**Product: NEMA 17 stepper motor**

**Who needs it and why**
- Makers of desktop printers, small routers and laboratory machines. They move belts and screws to a set position without a position sensor.
- Their present small motors lose steps on heavier axes. They want more torque on the same bracket.

**What it must fit**
- NEMA 17 bracket: four M3 screws on a 31 mm square, entering up to 4 mm; a round 22 mm pilot, 2 mm high; body within 43 mm square.
- Pulleys and couplings with a 5 mm bore: shaft 24 mm out from the mounting face, with a flat 4.5 mm across.
- Two-phase, current-limiting drivers: 24 V, 1.7 A a phase, four leads, 200 steps a turn.

**Targets**
- Holding torque at least 0.6 N m with both phases on.
- Running speed up to 500 rpm.
- Body no longer than 68 mm behind the mounting face.
- Mass no more than 650 g with cable.
- Belt pull of 25 N, 20 mm from the mounting face.
- Axial force of 10 N either way without end play.
- Housing no more than 60 K above the room with both phases held on.

**Cable**
- Reaches a driver 0.8 m away.
- Leaves along one side, toward the bracket, within 10 mm of that side.
- A 30 N pull must not reach the electrical connections.

**Environment and service**
- Indoors, dry, light dust, -10 to +45 °C.
- No routine service.

**Business**
- 100,000 a year.
- Middle-priced. Each machine uses several, so cost matters, but lost steps cost the customer more.
- The maker is an ordinary small-motor firm with machining, moulding, casting, presswork, forging, sheet metal, sintering, winding, grinding and finishing in reach, plus catalogue suppliers.

# The design

**What the bracket leaves to decide**

The bracket fixes the width, so torque must come from length and from a small air gap. The driver fixes the current, so heat depends on the wire. I size the shaft for 28 N at 20 mm from the face, a little above the stated belt pull, and aim for 0.7 N m.

**Two hundred steps from fifty teeth**

A rotor magnetised around its rim would need 100 poles for 200 steps. On a 25 mm rotor each is only 0.79 mm wide, too fine for a strong field. I choose a hybrid: ring magnets magnetised along the axis, between toothed steel cores.

Each core has 50 teeth, a pitch of 7.2°. The two cores beside a magnet are turned half a pitch apart, 3.6°. The stator has eight poles at 45°, or 6.25 tooth pitches, so moving the field by one pole turns the rotor a quarter pitch, 1.8°. Four coils in series make each phase.

**How long the motor must be**

Four 8.5 mm cores give 34 mm of working length. At 0.7 N m the mean shear on the rotor's surface is 0.7 / (0.0124 m × 0.00266 m²) = 21 kPa. A 48 mm body would lose 12 mm of core and, at the same shear, reach only 0.45 N m. I settle on 60 mm: an 8 mm front cap, a 42.5 mm stack and a 9.5 mm rear cap.

One magnet between two 17 mm cores would save parts. But its 365 mm² face would have to feed 563 mm² of tooth face on each core. Two magnets, 23 × 8 × 2 mm, halve that. They face each other with like poles, so the middle cores are in line.

**A gap of 0.065 mm and the shaft that keeps it**

The rotor is 24.87 mm across in a 25 mm bore. A plain 5 mm shaft would be cheapest, but the belt load alone would bow it about 18 µm midway between the bearings. At 7.5 mm it bows 3.5 µm, since stiffness grows with the fourth power of the diameter. The magnets' side pull adds to any bow, so the shaft is 7.5 mm thick between the bearings and 5 mm in them.

The bearings' centres are 50 mm apart and the belt pulls 24.25 mm ahead of the front one, which carries 28 × 74.25 / 50 = 42 N. Stress is highest in the 4.8 mm undercut under its rear edge: 659 N mm / 10.9 mm³ = 61 MPa in bending, or 82 MPa together with 0.7 N m of torque. The shaft is stainless steel 303, because a magnetic shaft would bridge the north and south cores.

Each cap centres in the stator bore on a 25.01 mm spigot, turned in the same chucking as its bearing pocket. A wave washer behind the rear bearing pushes the rotor forward with about 14 N. Behind it lie one or two 0.5 mm shims, chosen by measure, and together they take up the length scatter.

**Copper, heat and the winding needle**

Each coil has 30 turns of 0.63 mm wire, 0.312 mm² of copper, so 1.7 A gives 5.5 A/mm². A phase has about 0.8 ohm, and both make 2 × 1.7² × 0.8 = 4.6 W. Filling the same room with 0.4 mm wire would give 74 turns, 4.9 ohm and 28 W, far too hot for this surface.

Moulded slot sleeves 0.6 mm thick would insulate the iron. Compared with a 0.2 mm epoxy coat they lose 0.4 mm along 10.8 mm of wall, 4.3 of the 15.5 mm² in each coil side. I choose the coat, with moulded plates only at the stack's ends. The slot opening is 1.6 mm, which passes a 1.2 mm winding needle.

**Closing the stack with four screws**

M3 tie screws pass through the rear cap and the stack into the front cap. Each front thread is shared: the tie screw enters 3 mm from behind, and 5 mm is left for the customer's screw. A stock M3 × 50 on the same head seat would stop at the cap's rear edge. Sinking its head 3 mm deeper would break into the coils' room. An M3 × 55 would leave only 3 mm for mounting. So the screw is made 53 mm long.

At 0.45 N m each screw pulls about 0.45 / (0.2 × 0.003) = 750 N. With friction of 0.15 at about 20 mm radius, the four hold some 9 N m against slip between caps and stack.

**Bringing the cable out forward**

A ring-shaped board behind the rear coils joins them into two phases. Its tab rises through a notch in the rear cap, where the four cores are soldered. A cover 8.5 mm high closes the notch. A grommet moulded onto the cable has its neck trapped in the cover's front wall and a flange behind it, so a pull goes into the cover and its two screws.

**Processes at 100,000 a year**

- **Stator and rotor cores:** stamped and interlocked from 0.5 mm electrical steel M400-50A. The narrowest teeth, 0.58 mm, stay wider than the plate is thick.
- **Caps:** die-cast in A380, with 1.5° of draft outside and 3° in the coils' room, then turned, drilled and painted. Fits stay bare.
- **End insulators, cover and grommet:** injection moulded in PA6, PA6-GF30 and TPU, with flat parting faces.
- **Shaft:** turned, then ground between centres.
- **Tie screws:** cold-headed, with rolled threads.
- **Bought:** 625 shielded bearings, magnets, wave washer, shims, M2.5 cover screws and cable.

**Order of assembly**

1. Peg the insulators onto the coated stator, wind the coils and varnish them.
2. Hone the bore after varnishing, which also clears it. Wash and oil it.
3. Glue and solder the board, then solder the cable with its grommet.
4. Press and glue cores and magnets onto the shaft in a toothed nest. Grind all four cores in one pass, magnetise the rotor, and press on the bearings.
5. Fit the front cap, then the rotor, led in between centres. Press both home and measure how far the rear bearing stands out of the stack.
6. Measure the depth of the rear cap's pocket. Grease one shim into it, or two if the room behind the bearing comes to more than 1.3 mm, and then the washer. Add the cap and tighten the tie screws crosswise.
7. Screw the cover down over the grommet.

**Check against the brief**

- **Bracket and shaft:** met. The body is 42.3 mm square, the holes lie on a 31 mm square, the pilot is 22 mm across and 2 mm high, and at least 4.5 mm of each mounting hole's depth stays free with the screw tips' ±0.5 mm scatter. The shaft stands 24 mm out and measures 4.5 mm over the flat.
- **Driver and steps:** met. Four leads, 1.7 A, 200 steps.
- **Holding torque, 0.6 N m:** to be tested. The design value is 0.7 N m.
- **500 rpm:** to be tested, as is the 600 rpm on the specification.
- **Length, 68 mm:** met, 60 mm.
- **Mass, 650 g:** met, 513 g on the specification. The pieces may add up to about 560 g with the cable, still to be weighed.
- **Belt pull, 25 N:** the shaft's strength is met, 82 MPa even at 28 N with full torque. The bending reverses every turn, and the undercut's 0.2 mm radius raises it about 2.2 times, to 2.2 × 61 = 134 MPa; 303 endures about 240 MPa. Running clearance is to be tested: I estimate that run-out, play and bending can use 0.063 of the 0.065 mm gap at the very worst. The 0.002 mm left is too little to rest on an estimate. Before release the sum must be redone with the magnets' side pull and heat, and the gap widened or the bands tightened if it doesn't close.
- **Axial force, 10 N:** outward met, inward not yet shown. The nominal 14 N preload would hold it. But the washer gives 20 N/mm and the lengths may scatter by an estimated 0.52 mm, which with the same shim in every motor could leave under 4 N against an inward push. So a second 0.5 mm shim goes in wherever the room behind the bearing measures over 1.3 mm, 0.1 mm more than nominal. That keeps at least 14 - 20 × 0.1 = 12 N with a nominal washer, but one a fifth weaker would fall below 10 N. Its lowest load at 0.8 mm height must be fixed with the supplier, or a stronger washer chosen. An outward pull bears on the front cap's solid floor.
- **Housing rise, 60 K:** to be tested. Hot copper raises the loss to about 5.9 W. Over 0.0137 m² at 10 W/m²K that is 43 K.
- **Cable:** reach met, 1 m. Side room met, 8.5 mm. The 30 N pull is to be tested.
- **Dust and temperature:** to be tested, also over the specification's wider -20 to +50 °C. The bearings are shielded, but there is no shaft seal, and both caps have open 9 mm shaft holes.
- **No routine service:** bearings are greased for life; grease life is to be tested.
- **Cost:** not costed. The special tie screw, the measuring and shimming of each motor, and the grinding and honing after assembly are the items to watch.

Three thin places remain. The tie screws grip only 3 mm of aluminium thread, the cover screws 2.7 mm at most, in holes that break into the coils' room, and the rear cap's wall between a tie hole and the coils' room is 0.67 mm at the rim. The stripping torque of both threads at their shortest grip has to be worked out, and the wall proved on sample castings; whichever falls short needs a longer grip or a thicker wall.

design.py (build123d, millimetres) builds the pieces and their assembly, and ends with product, the parts list, where each made piece names the folder of its shop programs. Its other words: bodies: what moves as one, the first standing still; joins: how the copies of a body hold; joints: a tree, each at 0 in the pose drawn; after: joints that move first; flexible: thin and springy; cables: drawn only; order: each copy with the way it comes from, and how far; show: about six seconds of the product at work; along: threaded on before the wire is fixed; in_place: wound, tied or threaded where it sits; yearly: how many are made in a year; spec: the ratings, loads, sizes and flows of such a product; harnesses: wires and cables with their ends, holds and runs, cut to length; tolerances: datums, sizes and fits that matter, by piece.

FILE: design.py
"""NEMA 17 hybrid stepper motor, 60 long: two phases, 1.8 degrees, 1.7 A, 0.7 N m."""

from math import cos, radians, sin, tan

from build123d import *


# Frame; pilot, holes and shaft to NEMA 17
FRAME = 42.3
AXIS_HEIGHT = FRAME / 2
FRONT_LENGTH, STACK_LENGTH, REAR_LENGTH = 8, 42.5, 9.5
STACK_END = FRONT_LENGTH + STACK_LENGTH
BODY_LENGTH = STACK_END + REAR_LENGTH
HOLE_SQUARE, MOUNT_THREAD, MOUNT_PITCH = 31, 3, 0.5
CORNERS = [(x * HOLE_SQUARE / 2, y * HOLE_SQUARE / 2) for x, y in ((1, 1), (-1, 1), (-1, -1), (1, -1))]
PILOT_D, PILOT_HEIGHT = 22, 2
SHAFT_D, SHAFT_OUT, SHAFT_CHAMFER = 5, 24, 0.4
SHAFT_LENGTH, CENTRE_D, CENTRE_ANGLE = 83, 1.6, 60
CENTRE_DEPTH = CENTRE_D / 2 / tan(radians(CENTRE_ANGLE / 2))
UNDERCUT_WIDTH, UNDERCUT_DEPTH, UNDERCUT_R = 1, 0.1, 0.2  # DIN 509 E
RAMP_ANGLE, SEAT_RAMP = 15, 0.75  # the cones that start the cores on their seat
FLAT_LENGTH, FLAT_DEPTH, FLAT_TURN = 17.5, 0.5, 15

# Caps
CAP_CORNER_D, CAP_EDGE_R, CAP_DRAFT = 54, 0.8, 1.5
ROOM_FLATS, ROOM_R, ROOM_DRAFT = 39.1, 1, 3  # room for the coils' ends
FRONT_ROOM, REAR_ROOM = 6.2, 6.5
HUB_D, HUB_STEP = 25.8, 0.3
SPIGOT_LENGTH, SPIGOT_TIGHT, LEAD_IN = 1.5, 0.01, 0.3  # a transition fit in the bore
BEARING_D, BEARING_WIDTH, INNER_RING_D = 16, 5, 8.5  # bearing 625
SHIELD_BORE, BALL_CIRCLE, BALL_D, BALL_PLAY = 9.1, 10.2, 2.4, 0.02
RELIEF_D, RELIEF_DEPTH, SHAFT_HOLE = 11.5, 0.4, 9  # the floor clears the inner ring
TIE_HOLE, TIE_SINK_D, TIE_SINK_DEPTH = 3.4, 6, 2
TIE_LENGTH, TIE_THREAD_LENGTH, TIE_SHANK_D, TIE_HEAD_D, TIE_HEAD_HEIGHT = 53, 8, 2.68, 5.5, 2
TIE_SOCKET, TIE_SOCKET_DEPTH = 2, 1.5  # hexagon to DIN 7984 M3
NOTCH_WIDTH = 11.4
CAP_TOP = Plane.ZX.offset(FRAME / 2)

# Stator
PLATE, SEAM_WIDTH, SEAM_DEPTH = 0.5, 0.15, 0.1
STACK_CORNER_D, STACK_CORNER_R = 50, 2
BORE_D, AIR_GAP = 25, 0.065
POLES, POLE_WIDTH, POLE_TEETH, POLE_TOOTH_ANGLE = 8, 4.6, 6, 7  # teeth closer than the rotor's soften the detent
POLE_ANGLE = 360 / POLES
YOKE_FLATS, SHOE_FLATS, SLOT_R = 37.4, 28, 0.5  # the shoes thicken from their tips toward the pole
SLOT_OPENING = 1.6  # the lane of the 1.2 winding needle, kept free between the coils too
GROOVE_WIDTH, GROOVE_DEPTH = 0.95, 0.6

# Insulators, coils and board
LINING = 0.2  # the epoxy coat that insulates the slots fills this room between iron and coil
FLANGE, RIM_HEIGHT, RIM_FLATS, RIM_R, INSULATOR_DRAFT = 0.8, 4.6, 38.4, 2, 0.5
RIM_NOTCH, RIM_NOTCH_FLOOR = 4, 2
CHEEK_BORE, CHEEK_FLATS, CHEEK_OPENING = 26.9, 28.6, 1.8
POST_D, POST_CIRCLE, POST_HEIGHT, PEG_LENGTH, PEG_DRAFT = 1.3, 39, 5.7, 2.5, 2
TURNS, WIRE_D, TAIL_PITCH = 30, 0.63, 2.8  # 5.5 A/mm2 at the rated current
COIL_BUILD = 3.6  # five layers of six turns over the pole's ends
COIL_APART = SLOT_OPENING / 2 / sin(radians(POLE_ANGLE / 2))
COIL_RADIUS = (YOKE_FLATS + SHOE_FLATS) / 4
VOLTS, AMPS, PHASE_OHMS = 24, 1.7, 0.8  # from a current-limiting driver
BOARD_FLATS, BOARD_BORE, BOARD_THICK, BOARD_CORNER_R = 37.6, 27.4, 0.8, 1
TAB_WIDTH, TAB_TOP, LEAD_RADIUS, LEAD_PITCH = 9.6, 21.8, 20.3, 2.2
POST_NOTCH, TAIL_HOLE, LEAD_HOLE = 1.3, 0.9, 0.8

# Rotor
ROTOR_D = BORE_D - 2 * AIR_GAP
ROTOR_TEETH, TOOTH_GAP, TOOTH_HEIGHT = 50, 0.9, 0.6
CORE_LENGTH, CORE_BORE, CORE_TIGHT = 8.5, 7.5, 0.013  # a light press fit, H6/n5
CORE_SEAT_D = CORE_BORE + CORE_TIGHT  # the shaft is this thick from bearing to bearing, against the magnets' side pull
SEAT_OVERHANG = 3.5  # from the outer cores to the bearings' shoulders
MAGNET_D, MAGNET_BORE, MAGNET_THICK = 23, 8, 2
WAVE_D, WAVE_BORE, WAVE_THICK, WAVES = 15.6, 11.6, 0.15, 3
WAVE_FITTED, WAVE_PRELOAD = 0.7, 0.7  # about 14 N on the bearings; its travel and the shims take up all length bands
SHIM_D, SHIM_BORE, SHIM_THICK = 15.8, 10, 0.5
SECTION_LENGTH = 2 * CORE_LENGTH + MAGNET_THICK
ROTOR_INSET = STACK_LENGTH / 2 - SECTION_LENGTH
ROTOR_START, ROTOR_END = FRONT_LENGTH + ROTOR_INSET, STACK_END - ROTOR_INSET
SEAT_START, SEAT_END = SHAFT_OUT + ROTOR_START - SEAT_OVERHANG, SHAFT_OUT + ROTOR_END + SEAT_OVERHANG
FRONT_SEAT = SEAT_OVERHANG + BEARING_WIDTH - ROTOR_INSET
REAR_SEAT = FRONT_SEAT + WAVE_FITTED + SHIM_THICK

# Cable exit
COVER_START, COVER_LENGTH, COVER_WIDTH = 45.2, 14, 26.5
COVER_TOP, COVER_SHOULDER, COVER_CORNER, COVER_BEVEL, COVER_BLEND = 14, 22, 2.2, 2, 0.6
COVER_HEIGHT, LEDGE_HEIGHT, COVER_WALL, COVER_DRAFT = 8.5, 4.5, 1.5, 1
SCREW_FROM_STACK, SCREW_PITCH, SCREW_D, SCREW_SINK_D = 3.7, 19, 2.5, 5.4
SCREW_LENGTH, SCREW_HOLE, SCREW_SEAT, SCREW_HOLE_DEPTH = 6, 2.9, 3.3, 6
SCREW_HEAD_D, SCREW_HEAD_HEIGHT, SCREW_CROSS = 5, 2.1, 3.2  # ISO 7045 M2.5
COLLAR_WIDTH, COLLAR_THICK, CABLE_D = 12, 2, 5.2
COLLAR_HEIGHT, CABLE_HEIGHT, NECK_D, NECK_SQUEEZE = 8, 3.5, 7.2, 0.1
SCREW_IN_COVER = STACK_END + SCREW_FROM_STACK - COVER_START


def frame_outline(corner_d):
    """The frame's square, its corners cut by a circle."""
    with BuildSketch() as outline:
        Rectangle(FRAME, FRAME)
        Circle(corner_d / 2, mode=Mode.INTERSECT)
    return outline.sketch


def octagon(flats, turn=0):
    with BuildSketch() as outline:
        RegularPolygon(flats / 2, POLES, major_radius=False, rotation=POLE_ANGLE / 2 + turn)
    return outline.sketch


def slots(inset=0):
    """The eight winding slots, set in from the iron."""
    with BuildSketch() as outline:
        add(octagon(YOKE_FLATS - 2 * inset))
        add(octagon(SHOE_FLATS + 2 * inset, POLE_ANGLE / 2), mode=Mode.SUBTRACT)
        with PolarLocations(COIL_RADIUS, POLES):
            Rectangle(YOKE_FLATS - SHOE_FLATS, POLE_WIDTH + 2 * inset, mode=Mode.SUBTRACT)
        fillet(outline.vertices(), SLOT_R - inset)
    return outline.sketch


def trough_floor():
    """The ring in which the coils' ends lie: the lined slots, joined across the poles."""
    with BuildSketch() as cheeks:
        add(octagon(SHOE_FLATS + 2 * LINING, POLE_ANGLE / 2))
        add(octagon(CHEEK_FLATS), mode=Mode.INTERSECT)
    with BuildSketch() as outline:
        add(octagon(YOKE_FLATS - 2 * LINING))
        fillet(outline.vertices(), SLOT_R - LINING)
        add(cheeks.sketch, mode=Mode.SUBTRACT)
    return outline.sketch


def slot_openings(width):
    """The gaps between the pole shoes, which pass the winding needle."""
    with BuildSketch() as outline:
        with PolarLocations(SHOE_FLATS / 2, POLES, POLE_ANGLE / 2):
            Rectangle(2 * COIL_RADIUS - SHOE_FLATS, width)
    return outline.sketch


def arch(width, height):
    """A round-topped outline on y = 0, its legs splayed for draft."""
    r, lean = width / 2, radians(ROOM_DRAFT)
    shoulder = (r * cos(lean), height - r + r * sin(lean))
    foot = shoulder[0] + shoulder[1] * tan(lean)
    with BuildSketch() as outline:
        with BuildLine():
            top = ThreePointArc(shoulder, (0, height), (-shoulder[0], shoulder[1]))
            Polyline(top @ 1, (-foot, 0), (foot, 0), top @ 0)
        make_face()
    return outline.sketch


def cover_outline():
    """The cover in plan, from its front face at x = 0."""
    with BuildSketch() as outline:
        Rectangle(COVER_LENGTH, COVER_WIDTH, align=(Align.MIN, Align.CENTER))
        chamfer(outline.vertices().group_by(Axis.X)[-1], COVER_CORNER)
    return outline.sketch


def cap_block(length):
    """A cap's outside: its rim meets the stack at z = 0."""
    with BuildPart() as block:
        extrude(frame_outline(CAP_CORNER_D), length)
        draft(block.faces().filter_by(Axis.Z, reverse=True), Plane.XY, CAP_DRAFT)
        fillet(block.edges().group_by(Axis.Z)[-1], CAP_EDGE_R)
    return block.part


def cap_room(depth):
    """The ring-shaped room between a cap's wall and its hub."""
    with BuildPart() as room:
        with BuildSketch() as mouth:
            add(octagon(ROOM_FLATS))
            fillet(mouth.vertices(), 2 * ROOM_R)
            Circle(HUB_D / 2, mode=Mode.SUBTRACT)
        extrude(amount=depth)
        draft(room.faces().filter_by(Axis.Z, reverse=True), Plane.XY, ROOM_DRAFT)
        fillet(room.edges().group_by(Axis.Z)[-1], ROOM_R)
    return room.part


def spigot_profile():
    """Radius and z of the spigot that centres a cap in the stator's bore."""
    r = (BORE_D + SPIGOT_TIGHT) / 2
    return [(r - LEAD_IN, -SPIGOT_LENGTH), (r, LEAD_IN - SPIGOT_LENGTH), (r, HUB_STEP)]


def seat_profile(seat, end):
    """Radius and z of a cap's bearing pocket, relief and shaft hole."""
    r, floor = BEARING_D / 2, seat + RELIEF_DEPTH
    return [(r + LEAD_IN, -SPIGOT_LENGTH), (r, LEAD_IN - SPIGOT_LENGTH), (r, seat), (RELIEF_D / 2, seat),
            (RELIEF_D / 2, floor), (SHAFT_HOLE / 2, floor), (SHAFT_HOLE / 2, end)]


def cap(length, room, seat, pilot=0):
    """What both caps share: shell, hub, spigot and bearing pocket."""
    with BuildPart() as body:
        add(cap_block(length))
        if pilot:
            with BuildSketch(Plane.XY.offset(length)):
                Circle(PILOT_D / 2)
            extrude(amount=pilot)
            chamfer(body.edges().group_by(Axis.Z)[-1], LEAD_IN)
        add(cap_room(room), mode=Mode.SUBTRACT)
        Cylinder(COIL_RADIUS, 2 * HUB_STEP, mode=Mode.SUBTRACT)
        with BuildSketch(Plane.XZ):
            Polygon((0, -SPIGOT_LENGTH), *spigot_profile(), (0, HUB_STEP), align=None)
        revolve()
        with BuildSketch(Plane.XZ):
            Polygon((0, -SPIGOT_LENGTH), *seat_profile(seat, length + pilot), (0, length + pilot), align=None)
        revolve(mode=Mode.SUBTRACT)
    return body.part


def make_front_cap():
    with BuildPart() as front:
        add(cap(FRONT_LENGTH, FRONT_ROOM, FRONT_SEAT, PILOT_HEIGHT))
        # M3 right through: mounting screws from the front, tie screws from behind
        with Locations((0, 0, FRONT_LENGTH)), Locations(CORNERS):
            CounterSinkHole(MOUNT_THREAD / 2, TIE_HOLE / 2, counter_sink_angle=90)
    return front.part


def notch():
    """The way out for the board's tab."""
    with BuildPart() as way:
        with BuildSketch(), Locations((0, AXIS_HEIGHT)):
            Rectangle(NOTCH_WIDTH, 2 * (AXIS_HEIGHT - COIL_RADIUS))
        extrude(amount=REAR_ROOM, taper=ROOM_DRAFT)
        fillet(way.edges().group_by(Axis.Z)[-1].filter_by(Axis.Y), ROOM_R)
    return way.part


def cover_seat(stock=0):
    """A level land on the rear cap's drafted side, under the cover."""
    with BuildPart() as seat:
        with BuildSketch(CAP_TOP.offset(stock)):
            with Locations((COVER_START - STACK_END, 0)):
                add(cover_outline())
            split(bisect_by=Plane.YZ)
        extrude(amount=-CAP_EDGE_R - stock)
    return seat.part


def make_rear_cap():
    with BuildPart() as rear:
        add(cap(REAR_LENGTH, REAR_ROOM, REAR_SEAT))
        add(cover_seat())
        add(notch(), mode=Mode.SUBTRACT)
        with Locations((0, 0, REAR_LENGTH)), Locations(CORNERS):
            CounterBoreHole(TIE_HOLE / 2, TIE_SINK_D / 2, TIE_SINK_DEPTH)
        with Locations(CAP_TOP * Pos(SCREW_FROM_STACK, 0)), GridLocations(0, SCREW_PITCH, 1, 2):
            Hole(SCREW_D / 2, SCREW_HOLE_DEPTH)
    return rear.part


def make_stator_core(bore=BORE_D):
    # A plate's cut edge falls back at both faces, which shows as a seam
    with BuildPart() as plate:
        with BuildSketch() as outline:
            add(frame_outline(STACK_CORNER_D))
            fillet(outline.vertices(), STACK_CORNER_R)
        extrude(amount=(PLATE - SEAM_WIDTH) / 2, both=True)
        with BuildSketch():
            offset(outline.sketch, -SEAM_DEPTH)
        extrude(amount=PLATE / 2, both=True)
    span = (POLE_TEETH - 2) * POLE_TOOTH_ANGLE
    with BuildPart() as core:
        with Locations([(0, 0, (n + 0.5) * PLATE) for n in range(round(STACK_LENGTH / PLATE))]):
            add(plate.part)
        with BuildSketch():
            Circle(bore / 2)
            add(slots())
            add(slot_openings(SLOT_OPENING))
            # Five grooves leave six teeth on each pole
            with PolarLocations(0, POLES), PolarLocations(BORE_D / 2, POLE_TEETH - 1, -span / 2, span, endpoint=True):
                SlotOverall(2 * GROOVE_DEPTH, GROOVE_WIDTH)
            with Locations(CORNERS):
                Circle(TIE_HOLE / 2)
        extrude(amount=STACK_LENGTH, mode=Mode.SUBTRACT)
    return core.part


def make_insulator():
    """End plate that carries the coils' ends; its flange lies on the stack at z = 0."""
    with BuildSketch() as posts:
        with PolarLocations(POST_CIRCLE / 2, POLES, POLE_ANGLE / 2):
            Circle(POST_D / 2)
    with BuildSketch() as outline:
        add(octagon(RIM_FLATS))
        fillet(outline.vertices(), RIM_R)
    with BuildPart() as insulator:
        extrude(outline.sketch, RIM_HEIGHT, taper=INSULATOR_DRAFT)
        # The trough for the coils' ends leaves a rim outside and a cheek at each pole tip
        with BuildPart(mode=Mode.SUBTRACT) as trough:
            with BuildSketch(Plane.XY.offset(FLANGE)):
                add(trough_floor())
            extrude(amount=RIM_HEIGHT)
            draft(trough.faces().filter_by(Axis.Z, reverse=True), Plane.XY.offset(FLANGE), -INSULATOR_DRAFT)
        with BuildPart(mode=Mode.SUBTRACT) as bore:
            with BuildSketch():
                Circle(CHEEK_BORE / 2)
                add(slot_openings(CHEEK_OPENING))
            extrude(amount=RIM_HEIGHT)
            draft(bore.faces().filter_by(Axis.Z, reverse=True), Plane.XY, -INSULATOR_DRAFT)
        extrude(slots(LINING), FLANGE, mode=Mode.SUBTRACT)
        # The rim is cut down at its corners, clear of the cover screws' tips
        with BuildSketch(Plane.XY.offset(RIM_HEIGHT)), PolarLocations(POST_CIRCLE / 2, POLES, POLE_ANGLE / 2):
            Rectangle(RIM_NOTCH, RIM_NOTCH)
        extrude(amount=RIM_NOTCH_FLOOR - RIM_HEIGHT, taper=PEG_DRAFT, mode=Mode.SUBTRACT)
        # A post in each corner guides the wire and locates the board; its foot is a peg in the lined slot
        extrude(posts.sketch, POST_HEIGHT, taper=INSULATOR_DRAFT)
        with BuildSketch(Plane.YX):
            add(posts.sketch)
            add(octagon(YOKE_FLATS - 2 * LINING), mode=Mode.INTERSECT)
        extrude(amount=PEG_LENGTH, taper=PEG_DRAFT)
    return insulator.part


def make_coil():
    """The room that the turns fill round the pole on +x, 15 mm2 at sides and ends; start and finish stand out toward +z."""
    eye, spread = STACK_LENGTH / 2 + FLANGE, tan(radians(POLE_ANGLE / 2))
    with BuildPart() as coil:
        extrude(slots(LINING), eye)
        with BuildSketch(Plane.XY.offset(eye)):
            add(trough_floor())
        extrude(amount=COIL_BUILD)
        mirror(about=Plane.XY)
        # Fewer layers toward the bore, where the slot narrows: the needle's lane stays free
        with BuildSketch(), Locations((COIL_APART, 0)):
            Polygon((0, 0), (FRAME, -spread * FRAME), (FRAME, spread * FRAME), align=None)
        extrude(amount=STACK_LENGTH, both=True, mode=Mode.INTERSECT)
        with BuildSketch(Plane.YZ):
            RectangleRounded(spread * (YOKE_FLATS - 2 * COIL_APART), 2 * (eye + COIL_BUILD), COIL_BUILD)
        extrude(amount=FRAME, mode=Mode.INTERSECT)
        with BuildSketch(Plane.XY.offset(eye)), Locations((COIL_RADIUS, 0)), GridLocations(0, TAIL_PITCH, 1, 2):
            Circle(WIRE_D / 2)
        extrude(amount=POST_HEIGHT - FLANGE)
    return coil.part


def board_outline():
    """A ring over the coils, with a short tab in the rear cap's notch."""
    with BuildSketch() as outline:
        add(octagon(BOARD_FLATS))
        Rectangle(TAB_WIDTH, TAB_TOP, align=(Align.CENTER, Align.MIN))
        fillet(outline.vertices(), BOARD_CORNER_R)
        Circle(BOARD_BORE / 2, mode=Mode.SUBTRACT)
        with PolarLocations(POST_CIRCLE / 2 + POST_NOTCH, POLES, POLE_ANGLE / 2):
            SlotCenterToCenter(2 * POST_NOTCH, POST_NOTCH, mode=Mode.SUBTRACT)
    return outline.sketch


def make_board():
    with BuildPart() as board:
        extrude(board_outline(), BOARD_THICK)
        with PolarLocations(COIL_RADIUS, POLES), GridLocations(0, TAIL_PITCH, 1, 2):
            Hole(TAIL_HOLE / 2)
        with Locations((0, LEAD_RADIUS)), GridLocations(LEAD_PITCH, 0, 4, 1):
            Hole(LEAD_HOLE / 2)
    return board.part


def journal_profile(length, stock=0):
    """Radius and distance from the shaft's end: chamfer, journal, undercut, shoulder and the seat's lead-in."""
    r, seat, slope = SHAFT_D / 2, CORE_SEAT_D / 2, tan(radians(RAMP_ANGLE))
    neck, ramp = r - UNDERCUT_DEPTH, length - UNDERCUT_WIDTH
    return [(r - SHAFT_CHAMFER, 0), (r + stock, SHAFT_CHAMFER + stock), (r + stock, ramp - stock / slope),
            (neck, ramp + UNDERCUT_DEPTH / slope), (neck, length), (seat - SEAT_RAMP * slope, length), (seat, length + SEAT_RAMP)]


def make_shaft():
    """The output end is at z = 0, the flat toward +y."""
    centre = [(0, CENTRE_DEPTH), (CENTRE_D / 2, 0)]
    front, rear = centre + journal_profile(SEAT_START), centre + journal_profile(SHAFT_LENGTH - SEAT_END)
    with BuildPart() as shaft:
        with BuildSketch(Plane.XZ) as section:
            Polygon(*front, *[(r, SHAFT_LENGTH - z) for r, z in reversed(rear)], align=None)
            shoulders = section.vertices().filter_by_position(Axis.Y, SEAT_START, SEAT_END)
            fillet(shoulders.group_by(Axis.X)[0], UNDERCUT_R)
        revolve()
        with Locations((0, SHAFT_D / 2 - FLAT_DEPTH)):
            Box(SHAFT_D, SHAFT_D, FLAT_LENGTH, align=(Align.CENTER, Align.MIN, Align.MIN), mode=Mode.SUBTRACT)
    return shaft.part


def make_rotor_core(stock=0):
    with BuildPart() as core:
        with BuildSketch():
            Circle(ROTOR_D / 2 + stock)
            with PolarLocations(ROTOR_D / 2, ROTOR_TEETH):
                SlotOverall(2 * TOOTH_HEIGHT, TOOTH_GAP, mode=Mode.SUBTRACT)
            Circle(CORE_BORE / 2 - stock, mode=Mode.SUBTRACT)
        extrude(amount=CORE_LENGTH)
    return core.part


def ring(outside, bore, length):
    with BuildPart() as body:
        with BuildSketch():
            Circle(outside / 2)
            Circle(bore / 2, mode=Mode.SUBTRACT)
        extrude(amount=length)
    return body.part


def make_magnet():
    return ring(MAGNET_D, MAGNET_BORE, MAGNET_THICK)


def make_inner_ring():
    with BuildPart() as inner:
        add(ring(INNER_RING_D, SHAFT_D, BEARING_WIDTH))
        with Locations((0, 0, BEARING_WIDTH / 2)):
            Torus(BALL_CIRCLE / 2, BALL_D / 2 + BALL_PLAY, mode=Mode.SUBTRACT)
    return inner.part


def make_outer_ring():
    """With its shields and its row of balls."""
    with BuildPart() as outer:
        add(ring(BEARING_D, SHIELD_BORE, BEARING_WIDTH))
        chamfer(outer.edges().filter_by(GeomType.CIRCLE).group_by(SortBy.RADIUS)[-1], LEAD_IN)
        with Locations((0, 0, BEARING_WIDTH / 2)):
            Torus(BALL_CIRCLE / 2, BALL_D / 2)
    return outer.part


def make_wave_washer():
    """At its free height, centred on z = 0."""
    swing = (WAVE_FITTED + WAVE_PRELOAD - WAVE_THICK) / 2
    with BuildLine() as rims:
        for r in (WAVE_BORE / 2, WAVE_D / 2):
            turn = map(radians, range(0, 360, 10))
            Spline([(r * cos(a), r * sin(a), swing * cos(WAVES * a) - WAVE_THICK / 2) for a in turn], periodic=True)
    with BuildPart() as washer:
        add(Solid.extrude(Face.make_surface_from_curves(*rims.edges()), (0, 0, WAVE_THICK)))
    return washer.part


def make_shim():
    return ring(SHIM_D, SHIM_BORE, SHIM_THICK)


def cover_roof(inset=0):
    """Flat top and sloped sides with a ledge at each foot, all bevelled at the rear."""
    half = [(COVER_WIDTH / 2, -COVER_HEIGHT), (COVER_WIDTH / 2, LEDGE_HEIGHT),
            (COVER_SHOULDER / 2, LEDGE_HEIGHT), (COVER_TOP / 2, COVER_HEIGHT)]
    end = COVER_LENGTH - inset * tan(radians(45 / 2))
    with BuildPart() as roof:
        for x, depth in ((0, inset), (end - COVER_BEVEL, inset), (end, inset + COVER_BEVEL)):
            with BuildSketch(Plane.YZ.offset(x)) as section:
                Polygon(*half, *[(-y, z) for y, z in reversed(half)], align=None)
                if depth:
                    offset(amount=-depth, kind=Kind.INTERSECTION)
                if not inset:
                    fillet(section.vertices(), COVER_BLEND)
        loft(ruled=True)
    return roof.part


def cover_block():
    with BuildPart() as block:
        with BuildSketch() as plan:
            add(cover_outline())
            fillet(plan.vertices().group_by(Axis.X)[0], COVER_BLEND)
        extrude(amount=COVER_HEIGHT, taper=COVER_DRAFT)
        add(cover_roof(), mode=Mode.INTERSECT)
    return block.part


def cover_room():
    """Room for the grommet, the cable's cores and the board's tab."""
    from_wall = (Align.MIN, Align.CENTER)
    with BuildPart() as room:
        with BuildSketch() as plan:
            with Locations((COVER_WALL, 0)):
                Rectangle(COVER_LENGTH - 2 * COVER_WALL, NOTCH_WIDTH, align=from_wall)
                Rectangle(SCREW_IN_COVER - SCREW_SINK_D / 2 - 2 * COVER_WALL, COVER_WIDTH - 2 * COVER_WALL, align=from_wall)
            fillet(plan.vertices(), COVER_WALL / 2)
        extrude(amount=COVER_HEIGHT, taper=COVER_DRAFT)
        add(cover_roof(COVER_WALL), mode=Mode.INTERSECT)
        # The arch in the front wall squeezes the grommet's neck; a pull on the cable sets its flange against that wall
        with BuildSketch(Plane.YZ):
            add(arch(NECK_D - 2 * NECK_SQUEEZE, CABLE_HEIGHT + NECK_D / 2 - NECK_SQUEEZE))
        extrude(amount=2 * COVER_WALL)
    return room.part


def make_cover():
    with BuildPart() as cover:
        add(cover_block())
        add(cover_room(), mode=Mode.SUBTRACT)
        with Locations((SCREW_IN_COVER, 0, SCREW_SEAT)), GridLocations(0, SCREW_PITCH, 1, 2):
            Hole(SCREW_HOLE / 2)
            Cone(SCREW_SINK_D / 2, SCREW_SINK_D / 2 + COVER_HEIGHT * tan(radians(COVER_DRAFT)), COVER_HEIGHT,
                 align=(Align.CENTER, Align.CENTER, Align.MIN), mode=Mode.SUBTRACT)
    return cover.part


def make_grommet():
    """Collar, neck and inner flange on one flat base, moulded onto the cable's jacket; the cover's front face is at x = 0."""
    with BuildPart() as grommet:
        with BuildSketch(Plane.YZ):
            add(arch(COLLAR_WIDTH, COLLAR_HEIGHT))
        extrude(amount=-COLLAR_THICK)
        fillet(grommet.faces().sort_by(Axis.X)[0].edges().sort_by(Axis.Z)[1:], COVER_BLEND)
        # Neck and flange
        with BuildSketch(Plane.YZ):
            add(arch(NECK_D, CABLE_HEIGHT + NECK_D / 2))
        extrude(amount=COVER_WALL)
        with BuildSketch(Plane.YZ.offset(COVER_WALL)):
            add(arch(COLLAR_WIDTH, CABLE_HEIGHT + NECK_D / 2))
        extrude(amount=COVER_WALL)
        with Locations(Plane.YZ * Pos(0, CABLE_HEIGHT)):
            Hole(CABLE_D / 2)
    return grommet.part


def cross(span):
    """A screw's cross recess in plan."""
    with BuildSketch() as recess:
        Rectangle(span, span / 4)
        Rectangle(span / 4, span)
        RegularPolygon(0.4 * span, 4)
    return recess.sketch


def pan_head(d, height):
    with BuildPart() as head:
        with BuildSketch():
            Circle(d / 2)
        extrude(amount=height)
        fillet(head.edges().sort_by(Axis.Z)[-1], height / 2)
    return head.part


def make_tie_screw():
    """M3, of a special length that leaves the front 5 +-0.5 of each thread to the mounting screw."""
    with BuildPart() as screw:
        add(pan_head(TIE_HEAD_D, TIE_HEAD_HEIGHT))
        with BuildSketch(Plane.XY.offset(TIE_HEAD_HEIGHT)):
            RegularPolygon(TIE_SOCKET / 2, 6, major_radius=False)
        extrude(amount=-TIE_SOCKET_DEPTH, mode=Mode.SUBTRACT)
        with BuildSketch():
            Circle(TIE_SHANK_D / 2)
        extrude(amount=-TIE_LENGTH)
        with BuildSketch(Plane.XY.offset(-TIE_LENGTH)):
            Circle(MOUNT_THREAD / 2)
        extrude(amount=TIE_THREAD_LENGTH)
    return screw.part


def make_cover_screw():
    with BuildPart() as recess:
        extrude(cross(SCREW_CROSS), SCREW_HEAD_HEIGHT)
        with Locations((0, 0, SCREW_HEAD_HEIGHT)):
            Cone(SCREW_CROSS / 8, SCREW_CROSS / 2, SCREW_CROSS / 2, align=(Align.CENTER, Align.CENTER, Align.MAX), mode=Mode.INTERSECT)
    with BuildPart() as screw:
        add(pan_head(SCREW_HEAD_D, SCREW_HEAD_HEIGHT))
        add(recess.part, mode=Mode.SUBTRACT)
        with BuildSketch():
            Circle(SCREW_D / 2)
        extrude(amount=-SCREW_LENGTH)
        chamfer(screw.edges().sort_by(Axis.Z)[0], LEAD_IN)
    return screw.part


def rearward(x, turn=0):
    """On the motor's axis, x behind the mounting face, with the piece's z to the rear and its y up."""
    return Pos(x, 0, AXIS_HEIGHT) * Plane.YZ.location * Rot(Z=turn)


def forward(x):
    return rearward(x) * Rot(Y=180)


if __name__ == "__main__":
    insulator, coil, rotor_core, magnet = make_insulator(), make_coil(), make_rotor_core(), make_magnet()
    inner_ring, outer_ring, tie_screw, cover_screw = make_inner_ring(), make_outer_ring(), make_tie_screw(), make_cover_screw()
    sections = (ROTOR_START, ROTOR_START + SECTION_LENGTH)
    # North, south, south, north: the south cores are turned by half a tooth
    half_tooth = Rot(Z=180 / ROTOR_TEETH)
    cores = (rearward(ROTOR_START), forward(sections[1]) * half_tooth, rearward(sections[1]) * half_tooth, forward(ROTOR_END))
    bearings = (FRONT_LENGTH - FRONT_SEAT, ROTOR_END + SEAT_OVERHANG)
    screw_seat = Pos(STACK_END + SCREW_FROM_STACK, 0, FRAME + SCREW_SEAT)
    assembly = Compound(children=[
        rearward(FRONT_LENGTH) * make_stator_core(),  # Stator core-1
        forward(FRONT_LENGTH) * make_front_cap(),  # Front cap-1
        rearward(STACK_END) * make_rear_cap(),  # Rear cap-1
        forward(FRONT_LENGTH) * insulator,  # Insulator-1
        rearward(STACK_END) * insulator,  # Insulator-2
        *[rearward(FRONT_LENGTH + STACK_LENGTH / 2, 90 + n * POLE_ANGLE) * coil for n in range(POLES)],  # Coil
        rearward(STACK_END + RIM_HEIGHT) * make_board(),  # Board-1
        rearward(-SHAFT_OUT, FLAT_TURN) * make_shaft(),  # Shaft-1
        *[place * rotor_core for place in cores],  # Rotor core
        *[rearward(x + CORE_LENGTH) * magnet for x in sections],  # Magnet
        *[rearward(x) * inner_ring for x in bearings],  # Bearing inner ring
        *[rearward(x) * outer_ring for x in bearings],  # Bearing outer ring
        rearward(STACK_END + FRONT_SEAT + WAVE_FITTED / 2) * make_wave_washer(),  # Wave washer-1
        rearward(STACK_END + FRONT_SEAT + WAVE_FITTED) * make_shim(),  # Shim-1
        *[rearward(BODY_LENGTH - TIE_SINK_DEPTH) * Pos(x, y) * tie_screw for x, y in CORNERS],  # Tie screw, thread lock
        Pos(COVER_START, 0, FRAME) * make_grommet(),  # Grommet-1
        Pos(COVER_START, 0, FRAME) * make_cover(),  # Cover-1
        screw_seat * Pos(0, SCREW_PITCH / 2) * cover_screw,  # Cover screw, thread lock-1
        screw_seat * Pos(0, -SCREW_PITCH / 2) * Rot(Z=35) * cover_screw,  # Cover screw, thread lock-2
    ])


def copies(name, count):
    return [f"{name}-{n + 1}" for n in range(count)]


FRONT, REAR, UP = [-1, 0, 0], [1, 0, 0], [0, 0, 1]
CABLE_Z = FRAME + CABLE_HEIGHT
ON_RIM = [AXIS_HEIGHT - 1, 0, 0]
ON_JOURNALS = [[SHAFT_D / 2, 0, z] for z in (SEAT_START - BEARING_WIDTH / 2, SEAT_END + BEARING_WIDTH / 2)]
ON_SPIGOT = [(BORE_D + SPIGOT_TIGHT) / 2, 0, -LEAD_IN]
LEADS = [("A+", "red"), ("A-", "green"), ("B+", "yellow"), ("B-", "blue")]
ROTOR_HALVES = [(FRONT, ["Rotor core-2", "Magnet-1", "Rotor core-1"]), (REAR, ["Rotor core-3", "Magnet-2", "Rotor core-4"])]

product = {
    "name": "NEMA 17 stepper motor",
    "yearly": 100000,
    "pieces": {
        # The stack's slots are lined with epoxy. Stack and caps are painted outside only; their fits and rims stay bare
        "Stator core": {"folder": "stator_core", "material": "electrical steel M400-50A", "finish": "#2b2d31 paint"},
        "Front cap": {"folder": "front_cap", "material": "aluminium A380", "finish": "#222932 paint",
                      "threads": [{"male": False, "d": MOUNT_THREAD, "pitch": MOUNT_PITCH,
                                   "from": [x, y, 0], "to": [x, y, FRONT_LENGTH]} for x, y in CORNERS]},
        "Rear cap": {"folder": "rear_cap", "material": "aluminium A380", "finish": "#222932 paint"},
        "Insulator": {"folder": "insulator", "material": "PA6", "finish": "white plastic"},
        "Coil": {"folder": "coil", "material": "copper winding", "finish": "copper"},
        "Board": {"folder": "board", "material": "FR4", "finish": "green plastic"},
        "Shaft": {"folder": "shaft", "material": "stainless steel 303", "finish": "stainless steel"},
        "Rotor core": {"folder": "rotor_core", "material": "electrical steel M400-50A", "finish": "steel"},
        "Cover": {"folder": "cover", "material": "PA6-GF30", "finish": "#262e38 plastic"},
        "Grommet": {"folder": "grommet", "material": "TPU", "finish": "black rubber"},
        "Tie screw, thread lock": {
            "folder": "tie_screw", "material": "cold-heading steel C10C", "finish": "zinc steel",
            "threads": [{"male": True, "d": MOUNT_THREAD, "pitch": MOUNT_PITCH,
                         "from": [0, 0, -TIE_LENGTH], "to": [0, 0, TIE_THREAD_LENGTH - TIE_LENGTH]}]},
        "Magnet": {"bought": f"ring magnet NdFeB N42SH {MAGNET_D} x {MAGNET_BORE} x {MAGNET_THICK}, axial, unmagnetised",
                   "material": "magnet NdFeB", "finish": "nickel", "grams": 5.5},
        # 625-ZZ, shielded and greased, class P6 with MC3 play
        "Bearing inner ring": {"bought": "BEARING 625"},
        "Bearing outer ring": {"bought": "BEARING 625"},
        "Wave washer": {"bought": f"wave spring washer {WAVE_BORE} x {WAVE_D} x {WAVE_THICK} for a 16 mm bearing",
                        "material": "spring steel", "finish": "blackened steel", "grams": 0.1, "flexible": True},
        "Shim": {"bought": f"shim ring {SHIM_BORE} x {SHIM_D} x {SHIM_THICK} for a 16 mm bearing",
                 "material": "spring steel", "finish": "steel", "grams": 0.5},
        "Cover screw, thread lock": {"bought": f"ISO7045 M{SCREW_D}x{SCREW_LENGTH}", "finish": "blackened steel"},
    },
    "bodies": {"stator": ["Stator core-1"],
               "rotor": ["Shaft-1", *copies("Rotor core", 4), *copies("Magnet", 2), *copies("Bearing inner ring", 2)]},
    "joins": [
        *[[copy, "Shaft-1", "press"] for copy in copies("Rotor core", 4) + copies("Bearing inner ring", 2)],
        *[[f"Magnet-{n // 2 + 1}", core, "glue"] for n, core in enumerate(copies("Rotor core", 4))],
        ["Rotor core-2", "Rotor core-3", "glue"],
        # The coils are wound tight over both insulators, and their glue is impregnating varnish
        *[[copy, end, "glue"] for copy in copies("Coil", POLES) for end in copies("Insulator", 2)],
        ["Board-1", "Insulator-2", "glue"],  # epoxy on the rim and the posts
        *[[copy, "Board-1", "solder"] for copy in copies("Coil", POLES)],
    ],
    "joints": [{"name": "shaft", "type": "hinge", "on": "stator", "moves": "rotor", "at": [0, 0, AXIS_HEIGHT], "axis": REAR}],
    "order": [
        {"put": ["Stator core-1"]},
        {"put": ["Insulator-1"], "from": FRONT, "travel": 15},
        {"put": ["Insulator-2"], "from": REAR, "travel": 15},
        {"put": copies("Coil", POLES)[1::2], "in_place": "wound"},  # phase A
        {"put": copies("Coil", POLES)[0::2], "in_place": "wound"},  # phase B
        # The wound stator is varnished, and only then honed, washed and oiled
        {"put": ["Board-1"], "from": REAR, "travel": 15},
        {"put": ["Grommet-1"], "from": UP, "travel": 15},  # it comes on the cable
        {"put": ["Front cap-1"], "from": FRONT, "travel": 20},
        {"group": "rotor", "steps": [
            {"put": ["Shaft-1"]},
            # One core at a time, wet with retaining compound, in a toothed nest that sets its teeth to 0.1 degree:
            # the first to a depth stop, the others until they close on their glued neighbour
            *[{"put": [copy], "from": side, "travel": 60} for side, half in ROTOR_HALVES for copy in half],
            # The built rotor is ground between its centres, washed and oiled; two opposed coils then magnetise it.
            # The bearings are pressed to the shoulders by their inner rings, with a drop of the same compound
            {"put": ["Bearing inner ring-1", "Bearing outer ring-1"], "from": FRONT, "travel": 40},
            {"put": ["Bearing inner ring-2", "Bearing outer ring-2"], "from": REAR, "travel": 20},
        ]},
        {"put": ["@rotor"], "from": REAR, "travel": 90},  # led in between centres
        {"group": "rear end", "steps": [
            {"put": ["Rear cap-1"]},
            # A second shim goes in where the room behind the bearing measures over 1.3
            {"put": ["Shim-1"], "from": FRONT, "travel": 15},
            {"put": ["Wave washer-1"], "from": FRONT, "travel": 15},  # grease keeps both in the pocket
        ]},
        {"put": ["@rear end"], "from": REAR, "travel": 20},
        # 0.45 N m, crosswise, in a square nest that lines the caps' sides up with the stack's
        {"put": copies("Tie screw, thread lock", 4), "from": REAR, "travel": 60},
        {"put": ["Cover-1"], "from": UP, "travel": 15},
        {"put": copies("Cover screw, thread lock", 2), "from": UP, "travel": 15},  # 0.1 N m
    ],
    "harnesses": [{
        "name": "Motor cable", "after": "Grommet-1",
        "ends": {"board": {"board": "Board-1", "ref": "J1", "out": FRONT},
                 "jacket": {"by": "strip", "on": "Grommet-1", "at": [COVER_START + 2 * COVER_WALL, 0, CABLE_Z], "along": REAR},
                 # The cable is 1 m long and goes on to the driver; only its first 0.1 m is laid
                 "driver": {"by": "open", "at": [-45, 1, CABLE_Z], "out": [1, 0.1, 0]}},
        # The grommet is fused to the jacket; behind it the cores drop into the notch in a slack S
        "holds": {"grommet": {"by": "Grommet-1", "at": [COVER_START, 0, CABLE_Z], "along": REAR}},
        "runs": [["board", 9.8, "jacket"],
                 ["jacket", 2 * COVER_WALL, "grommet", 90.3, [21, 1, CABLE_Z], [-15, 3, CABLE_Z], "driver"]],
        # The cable's four cores, where its jacket is stripped
        "wires": [[net, f"board.{n}", f"jacket.{n}", f"AWG26 {colour}", AMPS] for n, (net, colour) in enumerate(LEADS, 1)],
        "cables": [{"kind": "4xAWG26 black PVC cable", "d": CABLE_D, "from": "jacket", "to": "driver", "amps": AMPS}],
    }],
    "show": [*[{"move": {"shaft": angle}, "seconds": 0.8} for angle in (90, 180, 270, 360)],
             {"move": {"shaft": -360}, "seconds": 3, "steady": True}],
    # The bands that keep the air gap even, the press fits light, the preload on and the mounting threads free
    "tolerances": {
        **{name: {"general": "ISO 2768-mK", "datums": [ON_RIM, ON_SPIGOT],
                  "features": [{"at": ON_SPIGOT, "size": "js6"},
                               {"at": [BEARING_D / 2, 0, BEARING_WIDTH], "size": "H6", "position": 0.02, "ra": 0.8},
                               {"at": [BEARING_D / 2 - 1, 0, seat], "place": 0.05}, *own]}
           for name, seat, own in (
               ("Front cap", FRONT_SEAT, [{"at": [PILOT_D / 2, 0, FRONT_LENGTH + 1], "size": "h8", "position": 0.03},
                                          {"at": [PILOT_D / 2 + 1, 0, FRONT_LENGTH], "place": 0.04}]),
               ("Rear cap", REAR_SEAT, [{"at": [x + TIE_HEAD_D / 2, y, REAR_LENGTH - TIE_SINK_DEPTH], "place": 0.05}
                                        for x, y in CORNERS]))},
        "Stator core": {"datums": [ON_RIM],
                        "features": [{"at": [0, 0, STACK_LENGTH / 2], "d": BORE_D, "size": "JS5"},
                                     {"at": [AXIS_HEIGHT - 1, 0, STACK_LENGTH], "place": 0.25}]},
        # The teeth's size and position hold on the built rotor, against its journals
        "Rotor core": {"features": [{"at": [0, 0, CORE_LENGTH / 2], "d": CORE_BORE, "size": "H6"},
                                    {"at": [0, ROTOR_D / 2, CORE_LENGTH / 2], "size": "js5", "position": 0.01}]},
        # The output end and the front journal are ground as one
        "Shaft": {"datums": ON_JOURNALS,
                  "features": [*[{"at": at, "size": "h5", "position": 0.008, "ra": 0.4} for at in ON_JOURNALS],
                               {"at": [CORE_SEAT_D / 2, 0, SHAFT_LENGTH / 2], "size": "js5", "position": 0.01, "ra": 0.4},
                               {"at": [SHAFT_D / 2 + 0.5, 0, SEAT_END], "place": 0.05}]},
        "Tie screw, thread lock": {"datums": [[TIE_HOLE / 2, 0, 0]], "features": [{"at": [0, 0, -TIE_LENGTH], "place": 0.15}]},
    },
    "spec": {"mates": [["Front cap-1", "NEMA 17 motor"]],
             "volts": VOLTS, "watts": round(2 * AMPS ** 2 * PHASE_OHMS, 1), "rpm": 600, "celsius": [-20, 50], "grams": 513,
             "size": [SHAFT_OUT + BODY_LENGTH, FRAME, None],
             "loads": [{"joint": "shaft", "newton_metres": 0.7},
                       {"on": "Shaft-1", "newtons": 28, "way": [0, 0, -1], "at": [-20, 0, AXIS_HEIGHT]}]},
}
